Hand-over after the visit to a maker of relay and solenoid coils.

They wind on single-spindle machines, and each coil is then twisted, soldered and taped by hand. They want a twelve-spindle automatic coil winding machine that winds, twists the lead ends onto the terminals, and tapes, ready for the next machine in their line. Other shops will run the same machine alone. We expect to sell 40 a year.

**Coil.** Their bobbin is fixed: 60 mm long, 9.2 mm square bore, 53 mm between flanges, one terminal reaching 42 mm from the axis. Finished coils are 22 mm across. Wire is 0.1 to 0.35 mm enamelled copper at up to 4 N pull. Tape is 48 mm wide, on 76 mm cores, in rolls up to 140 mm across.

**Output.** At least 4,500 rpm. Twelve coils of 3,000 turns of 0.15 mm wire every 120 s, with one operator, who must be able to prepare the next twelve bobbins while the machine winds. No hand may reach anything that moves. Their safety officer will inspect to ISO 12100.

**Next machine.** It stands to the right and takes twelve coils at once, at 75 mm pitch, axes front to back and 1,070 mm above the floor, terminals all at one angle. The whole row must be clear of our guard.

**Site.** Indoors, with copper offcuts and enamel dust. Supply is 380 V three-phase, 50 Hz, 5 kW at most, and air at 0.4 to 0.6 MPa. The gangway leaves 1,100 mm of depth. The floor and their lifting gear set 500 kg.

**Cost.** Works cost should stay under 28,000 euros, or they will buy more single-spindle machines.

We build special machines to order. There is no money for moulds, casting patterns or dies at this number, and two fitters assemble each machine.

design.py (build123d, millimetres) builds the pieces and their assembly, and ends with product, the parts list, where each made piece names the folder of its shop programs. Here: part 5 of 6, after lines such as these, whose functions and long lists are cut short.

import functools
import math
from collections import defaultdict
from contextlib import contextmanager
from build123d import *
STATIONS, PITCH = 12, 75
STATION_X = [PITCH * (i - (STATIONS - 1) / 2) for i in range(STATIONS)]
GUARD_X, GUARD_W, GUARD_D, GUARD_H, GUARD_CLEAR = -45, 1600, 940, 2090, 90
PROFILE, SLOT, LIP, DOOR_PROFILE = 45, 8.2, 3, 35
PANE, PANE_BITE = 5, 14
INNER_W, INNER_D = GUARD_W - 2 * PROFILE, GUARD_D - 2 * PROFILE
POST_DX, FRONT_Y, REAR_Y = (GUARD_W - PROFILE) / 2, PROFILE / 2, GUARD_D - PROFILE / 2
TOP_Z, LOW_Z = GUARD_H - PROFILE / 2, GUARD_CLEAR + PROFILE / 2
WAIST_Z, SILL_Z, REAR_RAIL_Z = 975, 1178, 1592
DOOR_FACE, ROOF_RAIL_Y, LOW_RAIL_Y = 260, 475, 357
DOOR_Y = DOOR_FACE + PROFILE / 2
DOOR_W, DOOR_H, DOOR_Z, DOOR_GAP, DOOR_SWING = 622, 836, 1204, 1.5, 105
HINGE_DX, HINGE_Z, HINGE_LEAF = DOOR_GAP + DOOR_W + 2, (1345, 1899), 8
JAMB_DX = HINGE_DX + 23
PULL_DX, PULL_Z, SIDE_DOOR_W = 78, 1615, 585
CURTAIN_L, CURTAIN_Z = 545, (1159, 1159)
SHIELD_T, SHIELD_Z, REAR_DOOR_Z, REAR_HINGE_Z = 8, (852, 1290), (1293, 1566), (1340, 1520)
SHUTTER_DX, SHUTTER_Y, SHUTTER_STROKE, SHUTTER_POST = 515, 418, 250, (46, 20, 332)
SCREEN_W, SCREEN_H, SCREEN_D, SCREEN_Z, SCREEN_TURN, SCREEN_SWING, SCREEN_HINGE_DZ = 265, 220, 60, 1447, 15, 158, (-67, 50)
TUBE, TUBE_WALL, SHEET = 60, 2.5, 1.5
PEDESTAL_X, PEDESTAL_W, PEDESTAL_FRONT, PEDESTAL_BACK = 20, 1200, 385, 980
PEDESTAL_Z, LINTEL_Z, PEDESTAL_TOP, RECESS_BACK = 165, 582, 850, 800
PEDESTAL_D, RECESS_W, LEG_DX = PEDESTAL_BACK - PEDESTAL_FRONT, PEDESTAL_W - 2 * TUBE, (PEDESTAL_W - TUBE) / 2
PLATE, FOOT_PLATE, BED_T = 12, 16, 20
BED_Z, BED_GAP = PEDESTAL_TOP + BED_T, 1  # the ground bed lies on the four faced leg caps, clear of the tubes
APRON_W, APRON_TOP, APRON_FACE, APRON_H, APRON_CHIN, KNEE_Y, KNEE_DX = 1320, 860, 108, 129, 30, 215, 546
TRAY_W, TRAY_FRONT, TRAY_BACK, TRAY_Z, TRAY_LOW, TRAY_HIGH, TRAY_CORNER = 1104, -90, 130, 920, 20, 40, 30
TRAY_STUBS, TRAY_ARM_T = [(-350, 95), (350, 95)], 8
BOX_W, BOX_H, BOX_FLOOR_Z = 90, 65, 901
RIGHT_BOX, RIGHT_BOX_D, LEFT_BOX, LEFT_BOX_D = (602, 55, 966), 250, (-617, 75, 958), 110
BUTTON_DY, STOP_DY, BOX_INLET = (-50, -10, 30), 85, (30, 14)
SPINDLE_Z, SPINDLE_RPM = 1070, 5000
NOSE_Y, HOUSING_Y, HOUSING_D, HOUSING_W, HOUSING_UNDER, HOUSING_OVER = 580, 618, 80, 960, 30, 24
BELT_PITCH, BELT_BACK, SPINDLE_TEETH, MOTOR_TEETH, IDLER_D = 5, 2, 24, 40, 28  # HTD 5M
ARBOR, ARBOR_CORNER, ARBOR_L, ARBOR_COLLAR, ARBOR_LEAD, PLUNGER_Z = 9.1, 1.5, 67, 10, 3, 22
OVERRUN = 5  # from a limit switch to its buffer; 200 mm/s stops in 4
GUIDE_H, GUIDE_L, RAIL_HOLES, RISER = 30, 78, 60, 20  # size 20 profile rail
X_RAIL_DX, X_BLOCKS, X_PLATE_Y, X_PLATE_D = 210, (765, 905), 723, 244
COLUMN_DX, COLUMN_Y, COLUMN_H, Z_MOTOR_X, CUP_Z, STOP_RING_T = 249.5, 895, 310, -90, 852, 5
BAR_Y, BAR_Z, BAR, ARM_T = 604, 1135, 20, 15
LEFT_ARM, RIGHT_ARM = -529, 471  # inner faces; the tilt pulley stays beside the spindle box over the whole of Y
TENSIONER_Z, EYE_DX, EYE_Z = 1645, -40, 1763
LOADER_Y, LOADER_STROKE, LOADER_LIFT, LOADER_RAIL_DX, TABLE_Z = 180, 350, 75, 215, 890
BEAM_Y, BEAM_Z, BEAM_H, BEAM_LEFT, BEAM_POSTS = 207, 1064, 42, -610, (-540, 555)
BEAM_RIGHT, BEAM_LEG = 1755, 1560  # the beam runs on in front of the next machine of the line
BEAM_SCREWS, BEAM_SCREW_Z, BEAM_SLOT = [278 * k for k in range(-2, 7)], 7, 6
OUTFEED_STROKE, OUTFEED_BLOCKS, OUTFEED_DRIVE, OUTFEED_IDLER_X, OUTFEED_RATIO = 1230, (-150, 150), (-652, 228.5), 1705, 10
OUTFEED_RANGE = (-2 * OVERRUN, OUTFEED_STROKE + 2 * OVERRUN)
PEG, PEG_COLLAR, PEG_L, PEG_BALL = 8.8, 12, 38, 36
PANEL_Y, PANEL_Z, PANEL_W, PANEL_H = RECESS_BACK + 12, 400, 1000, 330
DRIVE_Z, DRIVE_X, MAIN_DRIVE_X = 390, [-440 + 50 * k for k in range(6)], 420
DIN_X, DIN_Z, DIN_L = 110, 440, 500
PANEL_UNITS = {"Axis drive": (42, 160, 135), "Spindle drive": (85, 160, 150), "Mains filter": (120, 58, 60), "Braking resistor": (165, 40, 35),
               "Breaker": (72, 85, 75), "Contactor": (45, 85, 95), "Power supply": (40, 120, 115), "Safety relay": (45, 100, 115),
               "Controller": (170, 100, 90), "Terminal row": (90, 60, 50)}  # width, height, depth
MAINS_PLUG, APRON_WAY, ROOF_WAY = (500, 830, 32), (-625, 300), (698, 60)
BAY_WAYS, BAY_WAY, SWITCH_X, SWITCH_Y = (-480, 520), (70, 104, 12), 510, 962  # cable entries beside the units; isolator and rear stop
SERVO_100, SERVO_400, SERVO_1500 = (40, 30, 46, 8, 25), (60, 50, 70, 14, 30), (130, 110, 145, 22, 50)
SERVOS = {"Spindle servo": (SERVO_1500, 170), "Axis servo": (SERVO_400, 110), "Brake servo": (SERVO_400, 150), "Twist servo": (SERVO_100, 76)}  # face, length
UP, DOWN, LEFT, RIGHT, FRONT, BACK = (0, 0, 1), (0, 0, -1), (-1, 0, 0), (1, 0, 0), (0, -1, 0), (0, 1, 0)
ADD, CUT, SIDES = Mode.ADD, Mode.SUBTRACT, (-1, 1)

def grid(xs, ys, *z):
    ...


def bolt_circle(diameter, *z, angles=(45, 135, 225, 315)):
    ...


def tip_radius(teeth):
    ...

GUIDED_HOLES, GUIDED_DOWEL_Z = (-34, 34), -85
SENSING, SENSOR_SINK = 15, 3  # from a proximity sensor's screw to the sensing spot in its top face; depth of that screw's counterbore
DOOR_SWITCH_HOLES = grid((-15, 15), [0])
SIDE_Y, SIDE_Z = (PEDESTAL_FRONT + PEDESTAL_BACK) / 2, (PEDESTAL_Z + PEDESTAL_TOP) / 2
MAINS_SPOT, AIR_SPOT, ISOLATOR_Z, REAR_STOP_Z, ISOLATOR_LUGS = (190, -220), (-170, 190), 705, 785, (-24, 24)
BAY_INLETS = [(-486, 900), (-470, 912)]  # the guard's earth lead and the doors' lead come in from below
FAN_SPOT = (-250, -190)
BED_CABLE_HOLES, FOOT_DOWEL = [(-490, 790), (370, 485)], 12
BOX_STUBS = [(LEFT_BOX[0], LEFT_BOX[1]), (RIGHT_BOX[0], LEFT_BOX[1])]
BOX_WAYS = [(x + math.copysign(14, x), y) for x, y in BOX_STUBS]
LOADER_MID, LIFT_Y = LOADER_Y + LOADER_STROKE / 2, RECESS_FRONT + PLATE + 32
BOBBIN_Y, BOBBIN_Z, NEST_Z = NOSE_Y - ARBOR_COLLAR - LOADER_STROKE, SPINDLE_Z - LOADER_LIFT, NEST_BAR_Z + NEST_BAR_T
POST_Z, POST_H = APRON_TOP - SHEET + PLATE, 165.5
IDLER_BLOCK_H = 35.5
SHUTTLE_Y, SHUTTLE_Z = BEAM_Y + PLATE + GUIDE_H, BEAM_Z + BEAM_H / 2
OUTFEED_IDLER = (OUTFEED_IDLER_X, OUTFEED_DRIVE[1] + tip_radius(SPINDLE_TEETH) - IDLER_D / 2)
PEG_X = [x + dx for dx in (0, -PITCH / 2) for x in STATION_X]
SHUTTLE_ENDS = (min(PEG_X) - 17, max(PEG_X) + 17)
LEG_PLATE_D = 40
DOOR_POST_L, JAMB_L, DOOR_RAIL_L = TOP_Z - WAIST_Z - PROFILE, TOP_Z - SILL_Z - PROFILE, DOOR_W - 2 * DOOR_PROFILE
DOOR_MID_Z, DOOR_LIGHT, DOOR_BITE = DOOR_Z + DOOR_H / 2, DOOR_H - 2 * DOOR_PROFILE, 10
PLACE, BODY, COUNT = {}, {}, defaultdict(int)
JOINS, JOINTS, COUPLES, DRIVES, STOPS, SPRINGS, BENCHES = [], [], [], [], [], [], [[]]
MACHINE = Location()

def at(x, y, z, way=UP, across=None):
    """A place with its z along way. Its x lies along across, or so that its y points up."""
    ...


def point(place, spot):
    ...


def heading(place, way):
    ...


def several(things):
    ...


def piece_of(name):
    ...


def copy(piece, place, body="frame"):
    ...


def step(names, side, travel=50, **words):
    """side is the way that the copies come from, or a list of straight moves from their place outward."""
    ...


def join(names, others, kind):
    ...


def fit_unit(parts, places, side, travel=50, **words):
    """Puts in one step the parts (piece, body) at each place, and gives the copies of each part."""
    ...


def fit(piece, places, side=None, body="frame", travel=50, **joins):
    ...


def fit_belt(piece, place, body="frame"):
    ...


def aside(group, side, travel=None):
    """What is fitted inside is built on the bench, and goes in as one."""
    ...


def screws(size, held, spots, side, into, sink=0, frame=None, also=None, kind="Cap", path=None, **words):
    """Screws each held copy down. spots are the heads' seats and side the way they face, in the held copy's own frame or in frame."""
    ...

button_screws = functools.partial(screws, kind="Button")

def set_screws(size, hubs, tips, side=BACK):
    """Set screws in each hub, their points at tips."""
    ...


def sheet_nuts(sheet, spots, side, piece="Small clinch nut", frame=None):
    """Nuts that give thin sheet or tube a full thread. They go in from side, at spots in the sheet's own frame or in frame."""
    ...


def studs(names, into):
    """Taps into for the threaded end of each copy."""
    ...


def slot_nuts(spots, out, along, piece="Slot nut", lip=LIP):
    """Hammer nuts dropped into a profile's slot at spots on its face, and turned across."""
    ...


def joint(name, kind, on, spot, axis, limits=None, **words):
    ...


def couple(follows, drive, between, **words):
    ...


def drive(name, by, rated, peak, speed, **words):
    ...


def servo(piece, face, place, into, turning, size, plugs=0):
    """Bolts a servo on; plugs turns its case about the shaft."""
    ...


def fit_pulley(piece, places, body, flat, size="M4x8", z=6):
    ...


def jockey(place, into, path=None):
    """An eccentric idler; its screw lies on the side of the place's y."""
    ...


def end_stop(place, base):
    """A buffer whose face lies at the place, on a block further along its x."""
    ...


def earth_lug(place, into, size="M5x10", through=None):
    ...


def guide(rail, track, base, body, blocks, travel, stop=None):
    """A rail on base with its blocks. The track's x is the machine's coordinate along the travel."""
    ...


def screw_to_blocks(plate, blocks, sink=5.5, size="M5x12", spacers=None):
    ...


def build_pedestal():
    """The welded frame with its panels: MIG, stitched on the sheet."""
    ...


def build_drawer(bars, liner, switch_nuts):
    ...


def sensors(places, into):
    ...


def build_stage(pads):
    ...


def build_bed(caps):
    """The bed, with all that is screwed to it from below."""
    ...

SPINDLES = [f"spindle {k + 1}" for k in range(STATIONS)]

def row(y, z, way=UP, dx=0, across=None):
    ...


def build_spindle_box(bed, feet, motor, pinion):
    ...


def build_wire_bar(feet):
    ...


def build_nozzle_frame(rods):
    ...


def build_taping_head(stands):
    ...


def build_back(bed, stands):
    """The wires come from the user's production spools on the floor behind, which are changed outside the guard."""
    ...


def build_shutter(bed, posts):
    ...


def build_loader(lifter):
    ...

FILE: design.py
def build_apron(bearers):
    with aside("apron", FRONT, 400):
        apron = fit("Apron", at(0, 0, APRON_TOP, RIGHT))
        cheeks = [fit("Apron cheek", at(x, 0, APRON_TOP, RIGHT), side, weld=apron) for x, side in ((-APRON_W / 2, LEFT), (APRON_W / 2 - SHEET, RIGHT))]
        fit("Apron floor", at(0, 0, APRON_TOP - APRON_H), DOWN, weld=[apron, *cheeks])
        stubs = fit("Box stub", [at(x, y, APRON_TOP) for x, y in BOX_STUBS], UP, weld=apron)
        floors = [fit(piece, at(*box[:2], BOX_FLOOR_Z, FRONT), UP, weld=stub) for piece, box, stub in zip(("Left box floor", "Right box floor"), (LEFT_BOX, RIGHT_BOX), stubs)]
        fit("Apron rib", [at(x - 1, 0, APRON_TOP, RIGHT) for x, _ in TRAY_STUBS], BACK, travel=400, weld=apron)
        rests = fit("Tray stub", [at(x, y, APRON_TOP) for x, y in TRAY_STUBS], UP, weld=apron)
        arms = fit("Tray arm", [at(x, y, TRAY_Z - TRAY_ARM_T) for x, y in TRAY_STUBS], UP, weld=rests)
        boss = fit("Earth boss", at(420, 320, APRON_TOP - SHEET, DOWN, LEFT), DOWN, weld=apron)
        earth_lug(PLACE[boss] * Pos(0, 0, 10), boss)
        nuts = {(floor, side): sheet_nuts(floor, [(side * (BOX_W / 2 - SHEET - 2), 16, z) for z in (-35, 35)], (-side, 0, 0)) for floor, side in grid(floors, SIDES)}
        fit("Box grommet", [at(x, y, BOX_FLOOR_Z + 2) for x, y in BOX_WAYS], UP, travel=60, press=floors)
    button_screws("M5x10", apron, grid(BEAM_POSTS, (150, 350), APRON_TOP), UP, bearers, frame=MACHINE)
    boxes = []
    for piece, spot, floor in zip(("Left button box", "Right button box"), (LEFT_BOX, RIGHT_BOX), floors):
        boxes.append(fit(piece, at(*spot, DOWN), UP))
        for side in SIDES:
            button_screws("M4x6", boxes[-1], grid([side * BOX_W / 2], (-35, 35), spot[2] - BOX_FLOOR_Z - 16), (side, 0, 0), nuts[floor, side])
    fit("Large grommet", at(*APRON_WAY, APRON_TOP), UP, snap=apron)
    fit("Small grommet", PLACE[boxes[0]] * at(-BOX_W / 2, *BOX_INLET, LEFT), LEFT, snap=boxes[0])
    fit("Start button", at(*LEFT_BOX), UP, snap=boxes[0])
    for piece, dy in zip(("Start button", "Reset button", "Pause button", "Stop button"), (*BUTTON_DY, STOP_DY)):
        fit(piece, Pos(0, dy, 0) * at(*RIGHT_BOX), UP, snap=boxes[1])
    tray = fit("Tray", at(0, 0, TRAY_Z), UP)
    button_screws("M5x8", tray, [(x, y + dy, SHEET) for x, y in TRAY_STUBS for dy in (0, -115)], UP, arms)
    fit("Tray trim", at(0, 0, TRAY_Z), UP, clamp=tray)


def build_outfeed(bearers):
    with aside("beam posts", UP, 100):
        posts = fit("Beam post", [at(x, BEAM_Y + 22, POST_Z, FRONT) for x in BEAM_POSTS])
        feet = fit("Post foot", [at(x, BEAM_Y + PLATE, POST_Z - PLATE) for x in BEAM_POSTS], DOWN)
        screws("M6x16", feet, grid((-40, 40), [0], 6.5), DOWN, posts, 6.5)
    screws("M6x20", feet, grid((-22, 22), (-27, 27), PLATE), UP, bearers)
    cleats = fit("Beam cleat", [at(x, BEAM_Y, BEAM_Z) for x in BEAM_POSTS], UP)
    screws("M6x25", posts, grid((-38, 38), [POST_H - 10], 13), UP, cleats)
    with aside("outfeed beam", UP, 220):
        beam = fit("Outfeed beam", at(0, BEAM_Y, BEAM_Z))
        blocks = guide("Outfeed rail", at(0, BEAM_Y + PLATE, SHUTTLE_Z, BACK, RIGHT), beam, "outfeed", OUTFEED_BLOCKS, OUTFEED_RANGE, end_stop)
        for side, end, limit in zip(SIDES, SHUTTLE_ENDS, OUTFEED_RANGE):  # home, which is the left limit too, and the right limit
            pad = fit("Sensor pad", at(end + limit - side * (OVERRUN + SENSING), BEAM_Y + PLATE, SHUTTLE_Z, BACK, (side, 0, 0)), BACK)
            screws("M4x20", pad, grid([8], (-12, 12), 12), UP, beam, 9)
            sensors(PLACE[pad] * Pos(0, 0, GUIDE_H - 9), pad)
        head = fit("Outfeed head", at(*OUTFEED_DRIVE, BEAM_Z), BACK)
        screws("M5x16", beam, [(BEAM_LEFT + 20, 5.5, z) for z in (11, 31)], FRONT, head, 5.5)
        end = fit("Idler block", at(OUTFEED_IDLER_X, BEAM_Y + PLATE, BEAM_Z), BACK)
        screws("M5x16", beam, grid((OUTFEED_IDLER_X - 17, OUTFEED_IDLER_X + 17), [5.5], 16), FRONT, end, 5.5)
        jockey(at(*OUTFEED_IDLER, BEAM_Z + IDLER_BLOCK_H, UP, LEFT), end)
        face = at(*OUTFEED_DRIVE, BEAM_Z + 30)
        parts = [("Gearbox", "frame"), ("Gearbox adapter", "frame"), ("Gearbox input", "outfeed motor"), ("Gearbox output", "outfeed pulley")]
        gearbox, adapter, sun, output = fit_unit(parts, face, DOWN, 70)
        screws("M5x16", head, bolt_circle(52, BEAM_H - 5.5), UP, gearbox, 5.5)
        motor = servo("Axis servo", SERVO_400, face * Pos(0, 0, -109), adapter, "outfeed motor", "M5x16")
        set_screws("M4x8", sun, (0, 6.5, -92))
        wheel = fit_pulley("Drive pulley", face * Pos(0, 0, 16), "outfeed pulley", 6.5)
        band = fit_belt("Outfeed belt", face * Pos(0, 0, 17.5))
        shroud = fit("Idler shroud", at(*OUTFEED_IDLER, BEAM_Z + BEAM_H), UP)
        screws("M4x20", shroud, grid((26, 40), [BEAM_Y + PLATE / 2 - OUTFEED_IDLER[1]], 12), UP, beam, 8)
        shuttle = fit("Shuttle", at(0, SHUTTLE_Y, SHUTTLE_Z, BACK), BACK, "outfeed")
        screw_to_blocks(shuttle, blocks, 1.5)
        screws("M4x16", shuttle, grid((-12, 12), [17], 8), UP, fit("Belt clamp", PLACE[shuttle], LEFT, "outfeed", 60))
        with aside("coil pegs", BACK, 30):
            pegs = fit("Coil peg", [at(x, SHUTTLE_Y + 8, SPINDLE_Z, BACK, RIGHT) for x in PEG_X], body="outfeed")
            fit("Peg plunger", [PLACE[peg] * at(0, PEG / 2, PEG_BALL, BACK) for peg in pegs], DOWN, "outfeed", 15, press=pegs)
        set_screws("M3x4", shuttle, [(-x, SPINDLE_Z - SHUTTLE_Z - 3.5, 4) for x in PEG_X], FRONT)
    screws("M5x50", beam, [(x + dx, PLATE / 2, BEAM_H) for x in BEAM_POSTS for dx in (-28, 28)], UP, cleats)
    cover = fit("Beam cover", at(0, BEAM_Y, BEAM_Z, RIGHT), UP, travel=80)
    button_screws("M4x10", cover, grid(BEAM_SCREWS, [BEAM_Y - SHEET], BEAM_Z + BEAM_SCREW_Z), FRONT, beam, frame=MACHINE)
    hood = fit("Drive cover", at(*OUTFEED_DRIVE, BEAM_Z + 81, DOWN), UP, travel=90)
    for side, drop in zip(SIDES, (55, 75)):
        button_screws("M4x6", hood, [(-6, 37.5 * side, drop)], (0, side, 0), head)
    radius = tip_radius(SPINDLE_TEETH) + 0.6
    joint("outfeed", "slide", "frame", (0, SHUTTLE_Y - 15, SHUTTLE_Z), RIGHT, OUTFEED_RANGE)
    joint("outfeed pulley", "hinge", "frame", point(face, (0, 0, -10)), UP)
    joint("outfeed motor", "hinge", "frame", point(face, (0, 0, -115)), UP)
    couple("outfeed pulley", "outfeed", [wheel, "Belt clamp-1"], belt=band, ratio=-round(math.degrees(1 / radius), 3))
    couple("outfeed motor", "outfeed pulley", [sun, output], ratio=OUTFEED_RATIO, unit=True)
    drive("outfeed", motor, 200, 300, 500)  # motor and gearbox give 600 N; the drive's torque limit keeps to what the belt bears


def build_beam_leg():
    spot = (BEAM_LEG, BEAM_Y + LEG_PLATE_D / 2)
    with aside("beam leg", BACK, 100):
        leg = fit("Beam leg", at(*spot, GUARD_CLEAR))
        plate = fit("Leg plate", at(*spot, BEAM_Z), UP)
        screws("M8x20", plate, [(0, 0, -8.5)], UP, leg, 8.5)
        studs(fit("Guard foot", at(*spot, 0), DOWN), leg)
    screws("M5x20", plate, grid((-36, 36), [(PLATE - LEG_PLATE_D) / 2], -PLATE), DOWN, "Outfeed beam-1")


def end_screws(rails, start, length, through, size="M8x25", profile=PROFILE):
    """A profile's end is drawn onto another by a screw in its core, whose head bears behind that one's slot."""
    lip = LIP * profile / PROFILE
    for k, rail in enumerate(several(rails)):
        held = several(through)[k * len(several(through)) // len(several(rails))]
        screws(size, held, [(0, 0, -lip if start else length + lip)], DOWN if start else UP, rail, profile, PLACE[rail])


def clips(profile, spots, out, inward, way=None):
    """Clips that wedge a pane against the outer lip of its slot."""
    fit("Pane clip", [at(*spot, out, Vector(inward).cross(Vector(out))) for spot in spots], way or out, travel=12, clamp=profile)


def build_guard_side(side, hand):
    """On the right the door post, the wing pane and the side door stand on a sill rail, above the way out for the coils."""
    x, out, inward = GUARD_X + side * POST_DX, (side, 0, 0), (-side, 0, 0)
    base, post = (SILL_Z, "Right door post") if side > 0 else (WAIST_Z, "Door post")
    levels = [("Low rail", LOW_Z, out), ("Waist rail", WAIST_Z, None), *[("Sill rail", SILL_Z, None)] * (side > 0), (f"{hand.capitalize()} top rail", TOP_Z, None)]
    upper, height = (base + TOP_Z) / 2, TOP_Z - base - PROFILE
    with aside(f"{hand} guard", out, BEAM_RIGHT - x + 60 if side > 0 else 150):
        front = fit(f"Front {hand} post", at(x, FRONT_Y, GUARD_CLEAR))
        rails = [fit(piece, at(x, PROFILE, z, BACK, across), BACK) for piece, z, across in levels]
        low, sill, top = rails[0], *rails[-2:]
        end_screws(rails, True, INNER_D, front)
        fit(f"{hand.capitalize()} wing pane", at(x, (FRONT_Y + DOOR_Y) / 2, upper, out), BACK, travel=900)
        middle = fit(post, at(x, DOOR_Y, base + PROFILE / 2, UP, out), BACK, travel=700)
        end_screws(middle, True, height, sill)
        end_screws(middle, False, height, top)
        if side < 0:
            fit("Side pane", at(x, (DOOR_Y + REAR_Y) / 2, upper, out), BACK, travel=650)
            clips(middle, [(x, DOOR_FACE + PROFILE, z) for z in (1246, 1985)], BACK, inward)
        else:
            fit("Transfer pane", at(x, GUARD_D / 2, (WAIST_Z + SILL_Z) / 2, out), BACK, travel=900)
        fit("Low pane", at(x, GUARD_D / 2, (LOW_Z + WAIST_Z) / 2, out), BACK, travel=900)
        rear = fit(f"Rear {hand} post", at(x, REAR_Y, GUARD_CLEAR), BACK)
        end_screws(rails, False, INNER_D, rear)
        clips(middle, [(x, DOOR_FACE, z) for z in (1035, 1350, 1670, 1995) if z > base], FRONT, inward)
        clips(rear, [(x, GUARD_D - PROFILE, z) for z in (190, 420, 800, 1246, 1985) if side < 0 or z < base], FRONT, inward)
        if side > 0:
            for profile, y, way in ((front, PROFILE, BACK), (rear, GUARD_D - PROFILE, FRONT)):
                clips(profile, [(x, y, (WAIST_Z + SILL_Z) / 2)], way, inward)
        fit("Post cap", [at(x, y, GUARD_H) for y in (FRONT_Y, REAR_Y)], UP, travel=15, press=[front, rear])
        clips(low, grid([x], (100, 430), LOW_Z + PROFILE / 2), UP, inward)
        angle = at(x, GUARD_D, sum(SHIELD_Z) / 2, (0, 0, -side), inward)
        nuts = slot_nuts([point(angle, (0, 0, dz)) for dz in (-170, 170)], BACK, UP)
        button_screws("M5x10", fit("Shield return", angle, BACK), [(0, SHEET, dz) for dz in (-170, 170)], BACK, nuts)
        studs(fit("Guard foot", [at(x, y, 0) for y in (FRONT_Y, REAR_Y)], DOWN), [front, rear])
    return [front, top, rear, rear, low, top, sill if side > 0 else middle], middle

def build_door(body, kind, width, frame, side, switch):
    """frame lies on the floor under the hinges, in the door's outer face, with its y inward. side is that of the hinges, seen from outside."""
    y, middle, rail, out = DOOR_PROFILE / 2, -side * (2 + width / 2), width - 2 * DOOR_PROFILE, heading(frame, FRONT)
    leaves = [frame * at(0, -HINGE_LEAF, z, (0, 0, -side), (-side, 0, 0)) for z in HINGE_Z]
    on_jamb, on_door = ([(x, 2, z) for z in (-17, 17)] for x in (HINGE_DX - JAMB_DX, 2 + DOOR_PROFILE / 2))
    jamb_nuts = slot_nuts([point(leaf, (x, HINGE_LEAF, z)) for leaf in leaves for x, _, z in on_jamb], out, UP)
    with aside(body, out, 100):
        glass = fit(f"{kind} pane", frame * at(middle, y, DOOR_MID_Z, (0, -side, 0)), body=body)
        fit_unit([(f"{kind} gasket", body)], PLACE[glass], None, in_place="wound")
        pull, _ = fit_unit([("Door pull", body), ("Door pull cup", body)], frame * at(side * (PULL_DX - DOOR_GAP - width - 2), y - PANE / 2, PULL_Z, FRONT), out)
        button_screws("M4x10", glass, grid([0], (-55, 55), -PANE), DOWN, pull, frame=PLACE[pull])
        rails = [fit(f"{kind} rail", frame * at(middle - rail / 2, y, DOOR_MID_Z + way * (DOOR_H - DOOR_PROFILE) / 2, RIGHT), (0, 0, way), body) for way in SIDES]
        for way in SIDES:
            stile = fit("Door stile", frame * at(middle + way * (width - DOOR_PROFILE) / 2, y, DOOR_Z, UP, (way, 0, 0)), heading(frame, (way, 0, 0)), body)
            end_screws(rails, way < 0, rail, stile, "M6x20", DOOR_PROFILE)
            for z, end in ((0, DOWN), (DOOR_H, UP)):
                fit("Stile cap", PLACE[stile] * at(0, 0, z, end), end, body, 15, press=stile)
        spots = [(*point(leaf, (x, HINGE_LEAF, z)), body) for leaf in leaves for x, _, z in on_door]
        door_nuts = slot_nuts(spots, out, UP, "Door slot nut", LIP * DOOR_PROFILE / PROFILE)
        fixed, moving = fit_unit([("Fixed leaf", "frame"), ("Door leaf", body)], leaves, out)
        button_screws("M5x16", moving, on_door, FRONT, door_nuts, 2)
    button_screws("M5x16", fixed, on_jamb, FRONT, jamb_nuts, 2)
    joint(body, "hinge", "frame", point(leaves[0], (0, 0, 0)), (0, 0, side), (0, DOOR_SWING))
    STOPS.append({"joint": body, "at": 0, "between": [rails[0], switch]})
    STOPS.append({"joint": body, "at": DOOR_SWING, "between": [moving[0], fixed[0]]})


def build_rear_door(side, hand):
    body, reach = f"{hand} rear door", JAMB_DX - HINGE_DX
    pivot = (GUARD_X + side * (POST_DX - reach), GUARD_D + HINGE_LEAF)
    switch = slot_fixed("Guard switch", at(GUARD_X + side * 70, REAR_Y, REAR_RAIL_Z - PROFILE / 2, DOWN, LEFT), grid((-27, 27), [0]), 6, RIGHT, "M5x16")
    leaves = [at(*pivot, z, (0, 0, side), (-side, 0, 0)) for z in REAR_HINGE_Z]
    on_post, on_door = ([(x, 2, z) for z in (-17, 17)] for x in (-reach, 2 + DOOR_PROFILE / 2))
    post_nuts = slot_nuts([point(leaf, (x, HINGE_LEAF, z)) for leaf in leaves for x, _, z in on_post], BACK, UP)
    with aside(body, BACK, 100):
        door = fit("Rear door", at(GUARD_X, GUARD_D - SHIELD_T / 2, 0, (0, -side, 0)), body=body)
        strips = fit("Nut strip", [at(*point(leaf, (on_door[0][0], HINGE_LEAF + SHIELD_T, 0)), FRONT) for leaf in leaves], FRONT, body)
        fixed, moving = fit_unit([("Fixed leaf", "frame"), ("Door leaf", body)], leaves, BACK)
        button_screws("M5x20", moving, on_door, FRONT, strips, 2, also=door)
    button_screws("M5x16", fixed, on_post, FRONT, post_nuts, 2)
    joint(body, "hinge", "frame", (*pivot, REAR_HINGE_Z[0]), (0, 0, -side), (0, DOOR_SWING))
    STOPS.append({"joint": body, "at": 0, "between": [door, switch]})


def slot_fixed(piece, place, spots, thickness, along, size="M5x12"):
    """Screws a bought unit onto a profile whose face lies at the place's z = 0."""
    nuts = slot_nuts([point(place, (*spot, 0)) for spot in spots], heading(place, UP), along)
    name = fit(piece, place, heading(place, UP))
    button_screws(size, name, [(*spot, thickness) for spot in spots], UP, nuts)
    return name


def build_guard():
    (left, left_post), start = build_guard_side(-1, "left"), GUARD_X - INNER_W / 2
    spans = (("Cross rail", FRONT_Y, TOP_Z, UP), ("Cross rail", ROOF_RAIL_Y, TOP_Z, UP), ("Cross rail", REAR_Y, TOP_Z, UP), ("Cross rail", REAR_Y, REAR_RAIL_Z, BACK),
             ("Cross rail", LOW_RAIL_Y, LOW_Z, FRONT), ("Door beam", DOOR_Y, TOP_Z, UP), ("Door beam", DOOR_Y, SILL_Z, FRONT))
    rails = [fit(piece, at(start, y, z, RIGHT, FRONT if z == SILL_Z else BACK), side) for piece, y, z, side in spans]
    end_screws(rails, True, INNER_W, left)
    build_tensioners()
    switches = [slot_fixed("Door switch", at(GUARD_X + side * 70, DOOR_FACE + PROFILE, SILL_Z, BACK), DOOR_SWITCH_HOLES, 6, RIGHT, "M5x16") for side in SIDES]
    jambs = []
    for side in SIDES:
        glass = at(GUARD_X + side * (POST_DX + JAMB_DX) / 2, DOOR_Y, (SILL_Z + TOP_Z) / 2, FRONT)
        if side < 0:
            fit("Narrow pane", glass, RIGHT, travel=1550)
        jambs.append(fit("Jamb", at(GUARD_X + side * JAMB_DX, DOOR_Y, SILL_Z + PROFILE / 2), RIGHT))
        end_screws(jambs[-1], True, JAMB_L, rails[6])
        end_screws(jambs[-1], False, JAMB_L, rails[5])
        if side > 0:
            fit("Narrow pane", glass, RIGHT, travel=120)
    bays = (("Front roof pane", FRONT_Y, DOOR_Y, 5, range(-2, 3)), ("Middle roof pane", DOOR_Y, ROOF_RAIL_Y, 1, (-0.5, 0.5)), ("Rear roof pane", ROOF_RAIL_Y, REAR_Y, 2, SIDES))
    for piece, y0, y1, rail, spots in bays:
        fit(piece, at(GUARD_X, (y0 + y1) / 2, TOP_Z), RIGHT, travel=1550)
        clips(rails[rail], [(GUARD_X + 358 * k, y1 - PROFILE / 2, TOP_Z) for k in spots], FRONT, DOWN)
    fit("Rear pane", at(GUARD_X, REAR_Y, (REAR_RAIL_Z + TOP_Z) / 2, BACK), RIGHT, travel=1550)
    clips(rails[3], [(GUARD_X + side * 650, REAR_Y, REAR_RAIL_Z + PROFILE / 2) for side in SIDES], UP, FRONT, [(0, 0, 9), (0, -60, 250), (GUARD_W, 0, 0)])
    right, right_post = build_guard_side(1, "right")
    end_screws(rails, False, INNER_W, right)
    for side, hand, switch, jamb, post, z in zip(SIDES, ("left", "right"), switches, jambs, (left_post, right_post), CURTAIN_Z):
        inward, face = (-side, 0, 0), GUARD_X + side * INNER_W / 2
        for profile, x, out in ((post, face, -side), (jamb, GUARD_X + side * (JAMB_DX + PROFILE / 2), side)):
            through_doorway = [(9 * out, 0, 0), (0, 60, 0), (-200 * side, 0, 0), (0, -400, 0)]
            clips(profile, [(x, DOOR_Y, height) for height in (1246, 1617, 1985)], (out, 0, 0), BACK, through_doorway)
        build_door(f"{hand} door", "Door", DOOR_W, at(GUARD_X + side * HINGE_DX, DOOR_FACE, 0), side, switch)
        build_rear_door(side, hand)
        ends = [at(face, FRONT_Y, z, DOWN, inward), at(face, FRONT_Y, z + CURTAIN_L, UP, inward)]
        nuts = slot_nuts([point(end, (0, 0, 30)) for end in ends], inward, UP)
        caps = [copy("Curtain cap", end) for end in ends]
        step([copy(piece, at(face, FRONT_Y, z, UP, inward)) for piece in ("Curtain bar", "Curtain window")] + caps, inward)
        button_screws("M5x12", caps, [(3, 0, 30)], RIGHT, nuts)
    switch = slot_fixed("Door switch", at(GUARD_X + INNER_W / 2, REAR_Y - 92, SILL_Z, LEFT), DOOR_SWITCH_HOLES, 6, BACK, "M5x16")
    build_door("side door", "Side door", SIDE_DOOR_W, at(GUARD_X + GUARD_W / 2, DOOR_Y + JAMB_DX - HINGE_DX, 0, UP, BACK), -1, switch)
    slot_fixed("Strip lamp", at(GUARD_X, FRONT_Y, GUARD_H - PROFILE, DOWN, LEFT), [(-300, 0), (300, 0)], SHEET, RIGHT, "M5x10")
    bond = (-400, LOW_RAIL_Y + PROFILE / 2, LOW_Z)
    earth_lug(at(*bond, BACK, DOWN), slot_nuts([bond], BACK, RIGHT))
    corner = at(GUARD_X + INNER_W / 2 - 5, FRONT_Y, GUARD_H)
    slot_fixed("Stack light base", corner, [(-30, 0), (-46, 0)], 4, RIGHT)
    BENCHES[-1][-2]["put"] += [copy(piece, corner * Pos(0, 0, 152 + 48 * k)) for k, piece in enumerate(("Green tier", "Amber tier", "Red tier"))]


SCREEN_PIVOT = (GUARD_X + GUARD_W / 2 + 6, -2)
SCREEN = at(*SCREEN_PIVOT, SCREEN_Z) * Rot(0, 0, -SCREEN_TURN) * Pos(6 + SCREEN_W / 2, 0, 0)


def build_screen():
    knuckles = [at(*SCREEN_PIVOT, SCREEN_Z + dz) for dz in SCREEN_HINGE_DZ]
    slot = FRONT_Y - SCREEN_PIVOT[1]
    nuts = slot_nuts([point(knuckle, (-6, slot, -10)) for knuckle in knuckles], RIGHT, UP)
    fixed = [copy("Post leaf", knuckle) for knuckle in knuckles]
    moving = [copy("Screen leaf", knuckle * Rot(0, 0, -SCREEN_TURN), "screen") for knuckle in knuckles]
    step(fixed + moving, RIGHT)
    button_screws("M5x16", fixed, [(-1, slot, -10)], RIGHT, nuts)
    box = fit("Screen box", SCREEN * at(0, 0, 0, BACK), heading(SCREEN, RIGHT), "screen")
    button_screws("M4x6", box, [(SHEET - SCREEN_W / 2, 28, dz + 10.6) for dz in SCREEN_HINGE_DZ], RIGHT, moving, frame=SCREEN)
    bezel, gasket, glass = fit_unit([(f"Screen {part}", "screen") for part in ("bezel", "gasket", "glass")], SCREEN * at(0, 0, 8, FRONT), heading(SCREEN, FRONT))
    join(gasket, [bezel, glass], "glue")
    button_screws("M3x6", box, grid((-112.5, 112.5), (-50, 50), -SHEET), DOWN, bezel, frame=PLACE[bezel])
    fit("Gland", SCREEN * at(-10, 22, -SCREEN_H / 2, DOWN), DOWN, "screen", snap=box)
    with aside("screen back", heading(SCREEN, BACK), 50):
        lid = fit("Screen back", SCREEN * at(0, SCREEN_D, 0, RIGHT), body="screen")
        nuts = [sheet_nuts(lid, grid((-100, 100), [SCREEN_D - 12], side * (SCREEN_H / 2 - SHEET - 2)), (0, 0, -side), frame=SCREEN) for side in SIDES]
    for side, pair in zip(SIDES, nuts):
        button_screws("M4x6", box, grid((-100, 100), [SCREEN_D - 12], side * SCREEN_H / 2), (0, 0, side), pair, frame=SCREEN)
    joint("screen", "hinge", "frame", point(knuckles[0], (0, 0, 10)), DOWN, (-SCREEN_TURN, SCREEN_SWING - SCREEN_TURN), holds_by=[fixed[0], moving[0]])


def build_tensioners():
    face, spots = GUARD_D - PROFILE, (-450, -150, 150, 450)
    nuts = slot_nuts(grid(spots, [face], REAR_RAIL_Z), FRONT, RIGHT)
    with aside("tensioners", FRONT, 30):
        rail = fit("Tensioner rail", at(0, face, REAR_RAIL_Z, FRONT))
        bodies = [copy("Tensioner", place) for place in row(face - 6, TENSIONER_Z, FRONT, EYE_DX)]
        step(bodies + [copy("Tensioner eye", place) for place in row(face - 81.2, EYE_Z - 0.5, RIGHT, EYE_DX)], FRONT)
        button_screws("M5x16", rail, [(x + EYE_DX, TENSIONER_Z - REAR_RAIL_Z + dz, 0) for x in STATION_X for dz in (-15, 20)], DOWN, bodies)
    button_screws("M5x16", rail, grid(spots, [0], 6), UP, nuts)


DIN_UNITS = {"Controller": -160, "Safety relay": -50, "Power supply": -4, "Contactor": 43, "Breaker": 105, "Terminal row": 195}
FILTER_SPOT, RESISTOR_SPOT, VALVES = (280, 290), (60, 290), (-520, 930, BED_Z)


def on_panel(x, z):
    return at(PEDESTAL_X + x, PANEL_Y, z, BACK)


def build_electrics(pedestal, bed):
    with aside("electrical panel", BACK, 200):
        panel = fit("Electrical panel", on_panel(0, PANEL_Z))
        units = (("Axis drive", [on_panel(x, DRIVE_Z) for x in DRIVE_X]), ("Spindle drive", on_panel(MAIN_DRIVE_X, DRIVE_Z)),
                 ("Mains filter", on_panel(*FILTER_SPOT)), ("Braking resistor", on_panel(*RESISTOR_SPOT)))

        def nuts_behind(places, spots, piece="Small clinch nut"):
            return sheet_nuts(panel, [point(place, (u, v, -2)) for place in several(places) for u, v, _ in spots], FRONT, piece, MACHINE)

        for piece, places in units:
            height = PANEL_UNITS[piece][1]
            lugs = grid([0], (-height / 2 - 8, height / 2 + 8), 3)
            nuts = nuts_behind(places, lugs)
            button_screws("M4x8", fit(piece, places, BACK), lugs, UP, nuts, also=panel)
        lugs = grid((-220, 0, 220), [0], 1)
        nuts = nuts_behind(on_panel(DIN_X, DIN_Z), lugs)
        rail = fit("Din rail", on_panel(DIN_X, DIN_Z), BACK)
        button_screws("M4x6", rail, lugs, UP, nuts, also=panel)
        bond = on_panel(250, DIN_Z + 50)
        earth_lug(bond, nuts_behind(bond, [(0, 0, 0)], "Clinch nut"), "M5x6", panel)
        for piece, dx in DIN_UNITS.items():
            fit(piece, on_panel(DIN_X + dx, DIN_Z), BACK, snap=rail)
    button_screws("M6x10", panel, grid((PANEL_W / 2 - 13, 13 - PANEL_W / 2), (-140, 140), 0), UP, pedestal["panel_bars"])
    earth_lug(PLACE[pedestal["boss"]] * Pos(0, 0, 10), pedestal["boss"])
    side = pedestal["right_panel"]
    fit("Mains gland", PLACE[side] * Pos(*MAINS_SPOT, SHEET), RIGHT)
    fit("Gland nut", PLACE[side] * Pos(*MAINS_SPOT, -6), [(-75, 0, 0), (0, 300, 0)])
    plate = pedestal["switch_plate"]
    isolator = fit("Isolator", PLACE[plate] * Pos(0, ISOLATOR_Z), BACK, travel=70)
    fit("Stop button", PLACE[plate] * Pos(0, REAR_STOP_Z), BACK, travel=70, snap=plate)
    button_screws("M4x10", isolator, grid(ISOLATOR_LUGS, ISOLATOR_LUGS, 6), UP, pedestal["panel_nuts"], also=plate)
    heights = (-240, 0, 240)
    nuts = [sheet_nuts(leg, [(0, TUBE / 2, SIDE_Z - PEDESTAL_Z + dz) for dz in heights], BACK, "Rivet nut") for leg in pedestal["rear"]]
    with aside("rear cover", BACK, 50):
        cover = fit("Rear cover", at(PEDESTAL_X, PEDESTAL_BACK, SIDE_Z, BACK))
        fan = fit("Fan", PLACE[cover] * Pos(*FAN_SPOT, -25), FRONT)
        button_screws("M4x10", cover, grid((-52.5, 52.5), (-52.5, 52.5), 25 + SHEET), UP, fan, frame=PLACE[fan])
        bond = at(300, PEDESTAL_BACK, 500, FRONT)
        lug = fit("Earth lug", bond, FRONT)
        button_screws("M4x8", cover, [(0, 0, -SHEET)], DOWN, fit("Small nut", bond * Pos(0, 0, 1), FRONT), frame=bond, also=lug)
    button_screws("M5x12", cover, grid((LEG_DX, -LEG_DX), heights, SHEET), UP, sum(nuts, []))
    screws("M5x25", fit("Valve manifold", at(*VALVES), UP), grid((-78, 78), [0], 16), UP, bed, 9)
    air_unit = fit("Air unit", PLACE[pedestal["left_panel"]] * Pos(*AIR_SPOT, SHEET), LEFT)
    screws("M5x12", air_unit, grid((-48, 48), [0], 4), UP, pedestal["air_nuts"], also=pedestal["left_panel"])


def build_machine():
    pedestal = build_pedestal()
    build_drawer(pedestal["bars"], pedestal["liner"], pedestal["switch_nuts"])
    rods = build_stage(pedestal["pads"])
    fit("Dowel", [PLACE[pedestal["lift_pad"]] * Pos(x, 0, 0) for x in GUIDED_HOLES], BACK, press=pedestal["lift_pad"])
    lifter = fit_unit([("Guided cylinder", "frame"), ("Guided piston", "loader lift")], at(0, LIFT_Y, TABLE_Z), [(0, 15, 0), (0, 0, 150)])
    screws("M8x70", lifter[0], [(x, 27, z) for x, z in grid(GUIDED_HOLES, (GUIDED_DOWEL_Z + 25, GUIDED_DOWEL_Z - 25))], BACK, pedestal["lift_pad"], 5)
    bed, feet, stands, posts, motor, pinion = build_bed(pedestal["caps"])
    latches = build_spindle_box(bed, feet, motor, pinion)
    build_wire_bar(feet)
    build_electrics(pedestal, bed)
    build_nozzle_frame(rods)
    build_taping_head(stands)
    build_back(bed, stands)
    nests = build_loader(lifter)
    build_shutter(bed, posts)
    build_apron(pedestal["bearers"])
    build_outfeed(pedestal["bearers"])
    # the square drives each coil; it comes off past the latch with 11 N, against the wire's 4 to 8, and the loader pulls twelve with 196
    fit("Coil", row(NOSE_Y - ARBOR_COLLAR, SPINDLE_Z, FRONT), [(0, -ARBOR_L - 40, 0), (0, 0, 750)], SPINDLES, snap=latches)
    build_guard()
    build_beam_leg()
    build_screen()
    fit("Mains plug", at(*MAINS_PLUG, LEFT), BACK, travel=250)
    fit("Bobbin", row(BOBBIN_Y, BOBBIN_Z, FRONT), UP, "loader", 24, rests=nests)


build_machine()



CABLES = []
POWER, ENCODER, SIGNAL, EARTH, AIR = "black rubber", "dark grey plastic", "black plastic", "#7fae2a plastic", "#2f6fe8 plastic"
TRUNK_Z, UNDER_STAGE_Z, ON_BED_Z = 772, 672, BED_Z + 8  # levels of the looms
TERMINALS_USED = defaultdict(int)


def to(x=None, y=None, z=None, radius=None):
    """A corner that keeps the coordinates which it doesn't name."""
    return x, y, z, radius


def on(name, *spot):
    return point(PLACE[name], spot)


def cable(d, finish, *way):
    """way lists corners, each rounded to 3 diameters or more. A body's name stands before those that move with it; between bodies the cable hangs free."""
    runs, through = [("frame", [])], []
    for item in way:
        if isinstance(item, str):
            runs.append((item, []))
            continue
        corners = runs[-1][1]
        for corner in item(corners[-1][0]) if callable(item) else [item]:
            spot = Vector([tuple(corners[-1][0])[k] if v is None else v for k, v in enumerate(corner[:3])])
            corners.append((spot, (*corner, None)[3] or 3.2 * d))
    for body, corners in (run for run in runs if run[1]):
        ways = [(b - a).normalized() for (a, _), (b, _) in zip(corners, corners[1:])]
        points = [(corners[0][0], ways[0])]
        for (spot, radius), before, after in zip(corners[1:], ways, ways[1:]):
            setback = radius * math.tan(math.radians(before.get_angle(after)) / 2)
            points += [(spot - before * setback, before), (spot + after * setback, after)] if setback > 0.5 else [(spot, after)]
        through += [[body, [round(v, 1) for v in spot], [round(v, 3) for v in along]] for spot, along in points + [(corners[-1][0], ways[-1])]]
    CABLES.append({"d": d, "finish": finish, "through": through})


def terminal(unit, side, dx=0, out=35):
    """A terminal on top of (side 1) or under (side -1) a unit of the electrical panel, dx from its middle and out from the panel."""
    name = unit if unit in PLACE else unit + "-1"
    return on(name, -dx, side * PANEL_UNITS[piece_of(name)][1] / 2, out)


def land(spot, z):
    """The last corners of a cable: back to the terminal's depth, in by the nearer entry of the bay's roof, across the panel at the height z, and onto it."""

    def to_entry(last):
        entry = BAY_WAYS[last.X > 0]
        lane = last.X if last.Z < LINTEL_Z else min(max(last.X, entry - 22), entry + 22)
        if abs(lane - last.X) < 50:
            return [to(lane, spot[1])]
        under_stage = [to(z=LINTEL_Z + 40)] * (abs(last.X) < X_RAIL_DX)
        return [to(y=spot[1]), *under_stage, to(x=lane)]

    return to_entry, to(z=z), to(x=spot[0]), spot


def jumper(d, start, end, z, finish=POWER):
    cable(d, finish, start, to(z=z), (*end[:2], z), end)


def to_input(unit="Controller"):
    """The way onto the unit's next free terminal."""
    k = TERMINALS_USED[unit]
    TERMINALS_USED[unit] += 1
    if unit == "Controller":
        return land(terminal(unit, 1, 4 * k - 80, 14 + 6 * (k % 8)), DIN_Z + 85 + 7 * (k // 8))
    return land(terminal(unit, 1, 3 * k - 16, 14 + 5 * k), DIN_Z + 120)


def wire_panel():
    gland, above, below = on("Mains gland-1", 0, 0, 0), DIN_Z + 95, DIN_Z - 95
    cable(12, POWER, on("Isolator-1", -10, 0, -50), to(y=gland[1]), to(z=gland[2]), to(x=gland[0] + 80), to(z=MAINS_PLUG[2]), to(gland[0] - 10, MAINS_PLUG[1]), MAINS_PLUG)
    breaker = terminal("Breaker", 1)
    cable(10, POWER, on("Isolator-1", 8, 0, -50), *land(breaker, above - 8))
    cable(10, POWER, terminal("Breaker", -1, 20), terminal("Mains filter", 1, -45))
    jumper(10, terminal("Mains filter", 1, -20, 45), terminal("Contactor", -1, 10, 58), below + 10)
    jumper(10, terminal("Contactor", 1, 10, 20), terminal("Terminal row", 1, -30, 20), above)
    cable(8, POWER, terminal("Terminal row", -1, 30, 20), to(z=DRIVE_Z - 30), on("Spindle drive-1", 42.5, -30, 20))
    cable(8, POWER, terminal("Terminal row", -1, -20, 18), to(z=DRIVE_Z - 35), on("Axis drive-6", -21, -35, 18))
    for k in range(1, len(DRIVE_X)):  # the supply, the bus, and safe torque off for all but the outfeed, from drive to drive
        tier = 20 + 20 * (k % 2)
        jumper(8, terminal(f"Axis drive-{k}", -1, -2, tier), terminal(f"Axis drive-{k + 1}", -1, 2, tier), DRIVE_Z - 115)
        for out, finish in ((90, ENCODER), *[(60, SIGNAL)] * (k > 1)):
            jumper(5, terminal(f"Axis drive-{k}", -1, 7, out), terminal(f"Axis drive-{k + 1}", -1, -7, out), DRIVE_Z - 110, finish)
    jumper(6, terminal("Breaker", -1, -20), terminal("Power supply", -1), below)
    jumper(5, terminal("Power supply", 1, 10, 58), terminal("Controller", 1, 78, 58), above)
    jumper(4, terminal("Power supply", 1, 0, 72), terminal("Safety relay", 1, 0, 72), above - 10)
    jumper(4, terminal("Safety relay", -1, 5, 50), terminal("Contactor", -1, -12, 50), below + 15, SIGNAL)
    jumper(4, terminal("Safety relay", -1, -5, 70), terminal("Axis drive-6", -1, 10, 70), DRIVE_Z - 120, SIGNAL)
    jumper(4, terminal("Safety relay", -1, 5, 75), terminal("Spindle drive", -1, -25, 75), DRIVE_Z - 120, SIGNAL)
    jumper(4, terminal("Safety relay", -1, -12, 78), terminal("Axis drive-1", -1, 0, 78), DRIVE_Z - 128, SIGNAL)
    jumper(5, terminal("Safety relay", -1, -15, 30), terminal("Controller", -1, 55, 30), below + 15, SIGNAL)
    jumper(5, terminal("Controller", -1, -60, 50), terminal("Axis drive-6", -1, 10, 90), DRIVE_Z - 110, ENCODER)
    jumper(5, terminal("Controller", -1, 10, 55), terminal("Spindle drive", -1, 0, 100), DRIVE_Z - 110, ENCODER)
    jumper(6, terminal("Braking resistor", -1, 60, 15), terminal("Spindle drive", -1, 20, 15), DRIVE_Z - 150)
    cable(4, SIGNAL, terminal("Power supply", -1, 10, 70), to(z=on("Fan-1", 0, 20, 0)[2]), to(y=PEDESTAL_BACK - 13), on("Fan-1", 60, 20, 12))


def wire_earth():
    bed, panel, frame, cover, apron, guard = (on(f"Earth lug-{k + 1}", 0, 22, 2.5) for k in range(6))
    ends = [terminal("Terminal row", 1, 8 * k, 28) for k in range(6)]
    for lug, end in zip((panel, frame, cover), ends):
        jumper(4, lug, end, DIN_Z + 110, EARTH)
    cable(4, EARTH, bed, to(y=810), to(z=620), *land(ends[3], DIN_Z + 110))
    cable(4, EARTH, apron, to(y=370), to(z=UNDER_STAGE_Z), *land(ends[4], DIN_Z + 116))
    cable(4, EARTH, guard, to(x=BAY_INLETS[0][0]), to(*BAY_INLETS[0]), to(z=DRIVE_Z), *land(ends[5], DIN_Z + 122))


def wire_motors():
    """A motor cable, which takes the brake's cores too, and an encoder cable from each servo to its drive."""
    left_way, twist_way = BED_CABLE_HOLES
    for lane, d, finish, behind in ((0, 7, POWER, 38), (9, 6, ENCODER, 12)):

        def plug(name, side=0):
            face, length = SERVOS[piece_of(name)]
            return on(name, side * (8 - lane / 9), face[0] / 2 + (5 if side else 10), behind - length)

        def drive_end(k):
            return land(terminal(f"Axis drive-{k}", 1, 0, 78 + lane), DRIVE_Z + 110 + 9 * k)

        cable(d, finish, plug("Axis servo-4"), to(APRON_WAY[0] - 4.5 + lane, APRON_WAY[1]), to(z=TRUNK_Z + lane), to(x=-512 + lane), *drive_end(1))
        cable(d, finish, "nozzle Z", plug("Axis servo-3"), to(z=1060 - lane), to(x=-500),
              "frame", (left_way[0] - 45, left_way[1] + 4, 902 + lane), to(x=left_way[0] - 4 + lane), to(z=TRUNK_Z - 160 + lane), *drive_end(2))
        cable(d, finish, "nozzle X", plug("Axis servo-2"), to(z=825 + lane), to(x=-400 - lane), to(y=700),
              "frame", (-400 - lane, 640, UNDER_STAGE_Z + 20), *drive_end(3))
        cable(d, finish, "nozzle Y", plug("Brake servo-1", -1), to(x=-130 - lane), to(z=812), to(y=COLUMN_Y - 81 - lane), to(x=-380),
              "frame", (-470, 765 - lane, UNDER_STAGE_Z), to(x=-435 + lane), *drive_end(4))
        cable(d, finish, plug("Axis servo-1"), to(z=TRUNK_Z - 9), to(x=-446 - lane), *drive_end(5))
        cable(d, finish, plug("Twist servo-1"), to(y=twist_way[1] + lane), to(x=twist_way[0] - lane), to(z=UNDER_STAGE_Z + 20), *drive_end(6))
        cable(9 if finish == POWER else d, finish, plug("Spindle servo-1"), to(x=345 - lane), to(z=UNDER_STAGE_Z),
              *land(terminal("Spindle drive", 1, 0, 78 + lane), DRIVE_Z + 125))


def down_rear_post(k):
    """Along the rear cross rail, down the left post, through the stand's window and the bed."""
    hole_x, hole_y = BED_CABLE_HOLES[0]
    return to(x=GUARD_X - INNER_W / 2 + 10 + 5 * k), to(z=966 + 6 * k), to(y=hole_y - 16), to(x=hole_x + 4 + 5 * k), to(z=600)


def wire_sensors():
    hole_x, hole_y = BED_CABLE_HOLES[0]
    for k in range(3):
        cable(3, SIGNAL, on(f"Proximity sensor-{k + 1}", 12, -5, 4), to(x=100 - 5 * k), *to_input())
        cable(3, SIGNAL, "nozzle X", on(f"Proximity sensor-{k + 4}", 12, -5, 5), to(y=X_PLATE_Y - 6 - 4 * k), to(x=-390 + 4 * k), to(y=690),
              "frame", (-390 + 4 * k, 640, UNDER_STAGE_Z - 12), *to_input())
    cable(3, SIGNAL, on("Barrel sensor-3", 0, 0, 40), to(x=hole_x - 12), to(z=BED_Z + 20), to(y=hole_y - 18), to(z=600), *to_input())
    starts = (["nozzle Z", on("Proximity sensor-7", -8, 0, 2), to(y=760), to(x=LEFT_ARM + 55), to(y=COLUMN_Y - 55), to(z=BAR_Z - 15), to(y=COLUMN_Y - 20), to(z=1070), to(x=-500)],
              ["nozzle Y", on("Barrel sensor-1", 0, 0, 40), to(x=-330), to(z=1000), to(x=-380)])
    for k, start in enumerate(starts):
        cable(3, SIGNAL, *start, "frame", (hole_x - 45, hole_y - 6 - 4 * k, 902), to(x=hole_x - 18), to(z=600), *to_input())
    cable(3, SIGNAL, "nozzle Y", on("Barrel sensor-2", 0, 0, 40), to(x=-380), "frame", (-475, 745, UNDER_STAGE_Z + 20), to(z=620), *to_input())
    for k in range(2):  # the outfeed's sensors; the far one's lead runs along the top of the beam
        start = [on(f"Proximity sensor-{8 + k}", -8, 0, 2), on(f"Proximity sensor-{8 + k}", -25, 0, 2), to(y=BEAM_Y + PLATE + 2)]
        along = [to(z=BEAM_Z + BEAM_H + 2), to(x=-482)] if k else []
        cable(3, SIGNAL, *start, *along, to(z=APRON_TOP + 22 + 4 * k), to(y=APRON_WAY[1] + 6.5 * SIDES[k]), to(x=APRON_WAY[0]), to(z=TRUNK_Z + 20), to(x=-490), to(y=340), to(z=TRUNK_Z - 10), *to_input())
    for k in range(1, STATIONS):  # the wire-break contacts, in series
        cable(3, SIGNAL, on(f"Tensioner-{k + 1}", -24, -38, 4), on(f"Tensioner-{k}", 26, -38, 4))
    cable(3, SIGNAL, on("Tensioner-1", -24, -38, 4), *down_rear_post(0), *to_input())
    for d, dx, unit in ((8, 40, "Controller"), (5, 31, "Safety relay")):
        cable(d, SIGNAL, on("Valve manifold-1", dx, -45, 42), to(y=hole_y + 17), to(z=UNDER_STAGE_Z + 60), to(y=hole_y - 40), to(z=UNDER_STAGE_Z - 40), *to_input(unit))


def wire_controls():
    """The buttons, light curtains, door switches, lamps and screen."""
    (left_x, way_y), (right_x, _) = BOX_WAYS
    left_post, right_post = GUARD_X - INNER_W / 2, GUARD_X + INNER_W / 2

    def from_left_knee(k):
        return to(z=TRUNK_Z + 9), to(y=200 + 6 * k), to(x=-466 + 5 * k)

    def from_right_knee(k):
        return to(z=TRUNK_Z + 9), to(y=170 + 9 * k), to(x=550 - 6 * k), to(y=350), to(z=UNDER_STAGE_Z)

    def under_apron(k):
        return to(z=715, radius=45), (645 - 6 * k, 75, 715), to(y=235), to(z=TRUNK_Z + 20 - 6 * k), to(x=520 - 6 * k), to(y=350), to(z=UNDER_STAGE_Z)

    cable(4, SIGNAL, on("Start button-1", -9, 0, -40), *from_left_knee(0), *to_input("Safety relay"))
    inlet = on("Small grommet-3", 0, 0, 0)
    cable(4, SIGNAL, on("Curtain cap-1", 19, 0, 10), to(z=1020, radius=70), (inlet[0] - 15, *inlet[1:]), to(x=left_x - 8), (left_x - 4, way_y - 2, BOX_FLOOR_Z + 16),
          *from_left_knee(1), *to_input("Safety relay"))
    for k, (button, dx, dy) in enumerate((("Start button-2", 3, -3), ("Reset button-1", -3, -3), ("Pause button-1", -3, 3), ("Stop button-2", 3, 3))):
        start = [on(button, 10.5, 0, -30), to(x=right_x + 19), (right_x + 22, way_y + dy, 920), (right_x + dx, way_y + dy, 912)]
        cable(2.5, SIGNAL, *start, *from_right_knee(k), *to_input("Controller" if k == 2 else "Safety relay"))
    cable(4, SIGNAL, on("Stop button-1", 0, 0, -40), to(y=905), to(x=540), *to_input("Safety relay"))
    cable(4, SIGNAL, on("Guard switch-3", 20, 0, 20), on("Guard switch-2", -20, 0, 20))
    cable(4, SIGNAL, on("Guard switch-2", 0, -10, 10), to(y=884), *down_rear_post(1), *to_input("Safety relay"))
    cable(4, SIGNAL, on("Guard switch-1", 20, 0, 20), to(x=42 - SHUTTER_DX), to(y=480), to(x=-505), to(y=BED_CABLE_HOLES[0][1] - 12), to(z=600), *to_input("Safety relay"))
    cable(5, SIGNAL, on("Curtain cap-3", 22, 0, 10), (679, FRONT_Y, 1010, 200), (706, 50, 860, 200), *under_apron(0), *to_input("Safety relay"))
    cable(5, SIGNAL, on("Stack light base-1", -7, 15, 20), to(y=ROOF_WAY[1]), *under_apron(1), *to_input())
    cable(4, SIGNAL, on("Door switch-3", 30, 40, 8), to(y=DOOR_FACE + PROFILE + 8), on("Door switch-2", -30, 40, 8))
    cable(4, SIGNAL, on("Door switch-2", 30, 40, 8), on("Door switch-1", -30, 40, 8))
    cable(5, SIGNAL, on("Door switch-1", 30, 40, 8), to(x=-700), to(z=1150), to(y=250), (-716, 170, 1150, 40), (-733, 120, 930, 400), (-733, 92, 630, 400),
          (left_post + 3, 52, 410), to(z=LOW_Z), to(y=LOW_RAIL_Y - 45), to(z=LOW_Z - 35), to(y=LOW_RAIL_Y + 35), to(z=LOW_Z), to(x=BAY_INLETS[1][0]), to(*BAY_INLETS[1]),
          to(z=DRIVE_Z), *to_input("Safety relay"))
    cable(4, "#b03030 plastic", on("Strip lamp-1", 600, 30, -7), to(x=-728), (-762, 52.5, 1992, 22), (-786, 52.5, 2040), (left_post + 4, 80, 2040), to(y=200),
          (GUARD_X - (POST_DX + JAMB_DX) / 2, DOOR_FACE, 2040), to(y=DOOR_FACE + PROFILE), (left_post + 4, 370, 2040), to(y=885),
          to(z=930), to(y=BED_CABLE_HOLES[0][1] - 22), to(x=BED_CABLE_HOLES[0][0]), to(z=600), *to_input())
    hanging = ["screen", on("Gland-1", 0, 0, 38), to(z=1250), "frame", (860, -20, 1078), (696, -30, 570, 250), (660, 300, 120, 66), (676, 300, 510, 300),
               (612, 285, 680, 66), to(z=TRUNK_Z + 28, radius=66), to(x=540)]
    cable(22, POWER, *hanging)
    cable(10, SIGNAL, hanging[0], on("Screen bezel-1", -10, -75, -22), *hanging[2:-1], to(x=495), to(y=360), to(z=UNDER_STAGE_Z), *to_input())
    # the two handshake leads for the next machine of the line hang tied up at the front post
    loops = ([(705, 56, 625), (706, 205, 260, 200), (680, 245, 115, 50), (570, 258, 125, 50), (583, 268, 340, 200), (668, 284, 550, 120), (596, 255, 690)],
             [(705, 56, 172), (700, 270, 185, 80), (655, 325, 350, 200), (676, 325, 520, 200), (625, 312, 690)])
    for k, loop in enumerate(loops):
        cable(7, "white plastic", *loop, to(z=TRUNK_Z + 9), to(x=480 - 9 * k), to(y=365), to(z=UNDER_STAGE_Z), *to_input("Safety relay" if k else "Controller"))
    cable(4, SIGNAL, on("Drawer switch-1", 0, 13, 6.5), to(z=LINTEL_Z + 25), *to_input("Safety relay"))
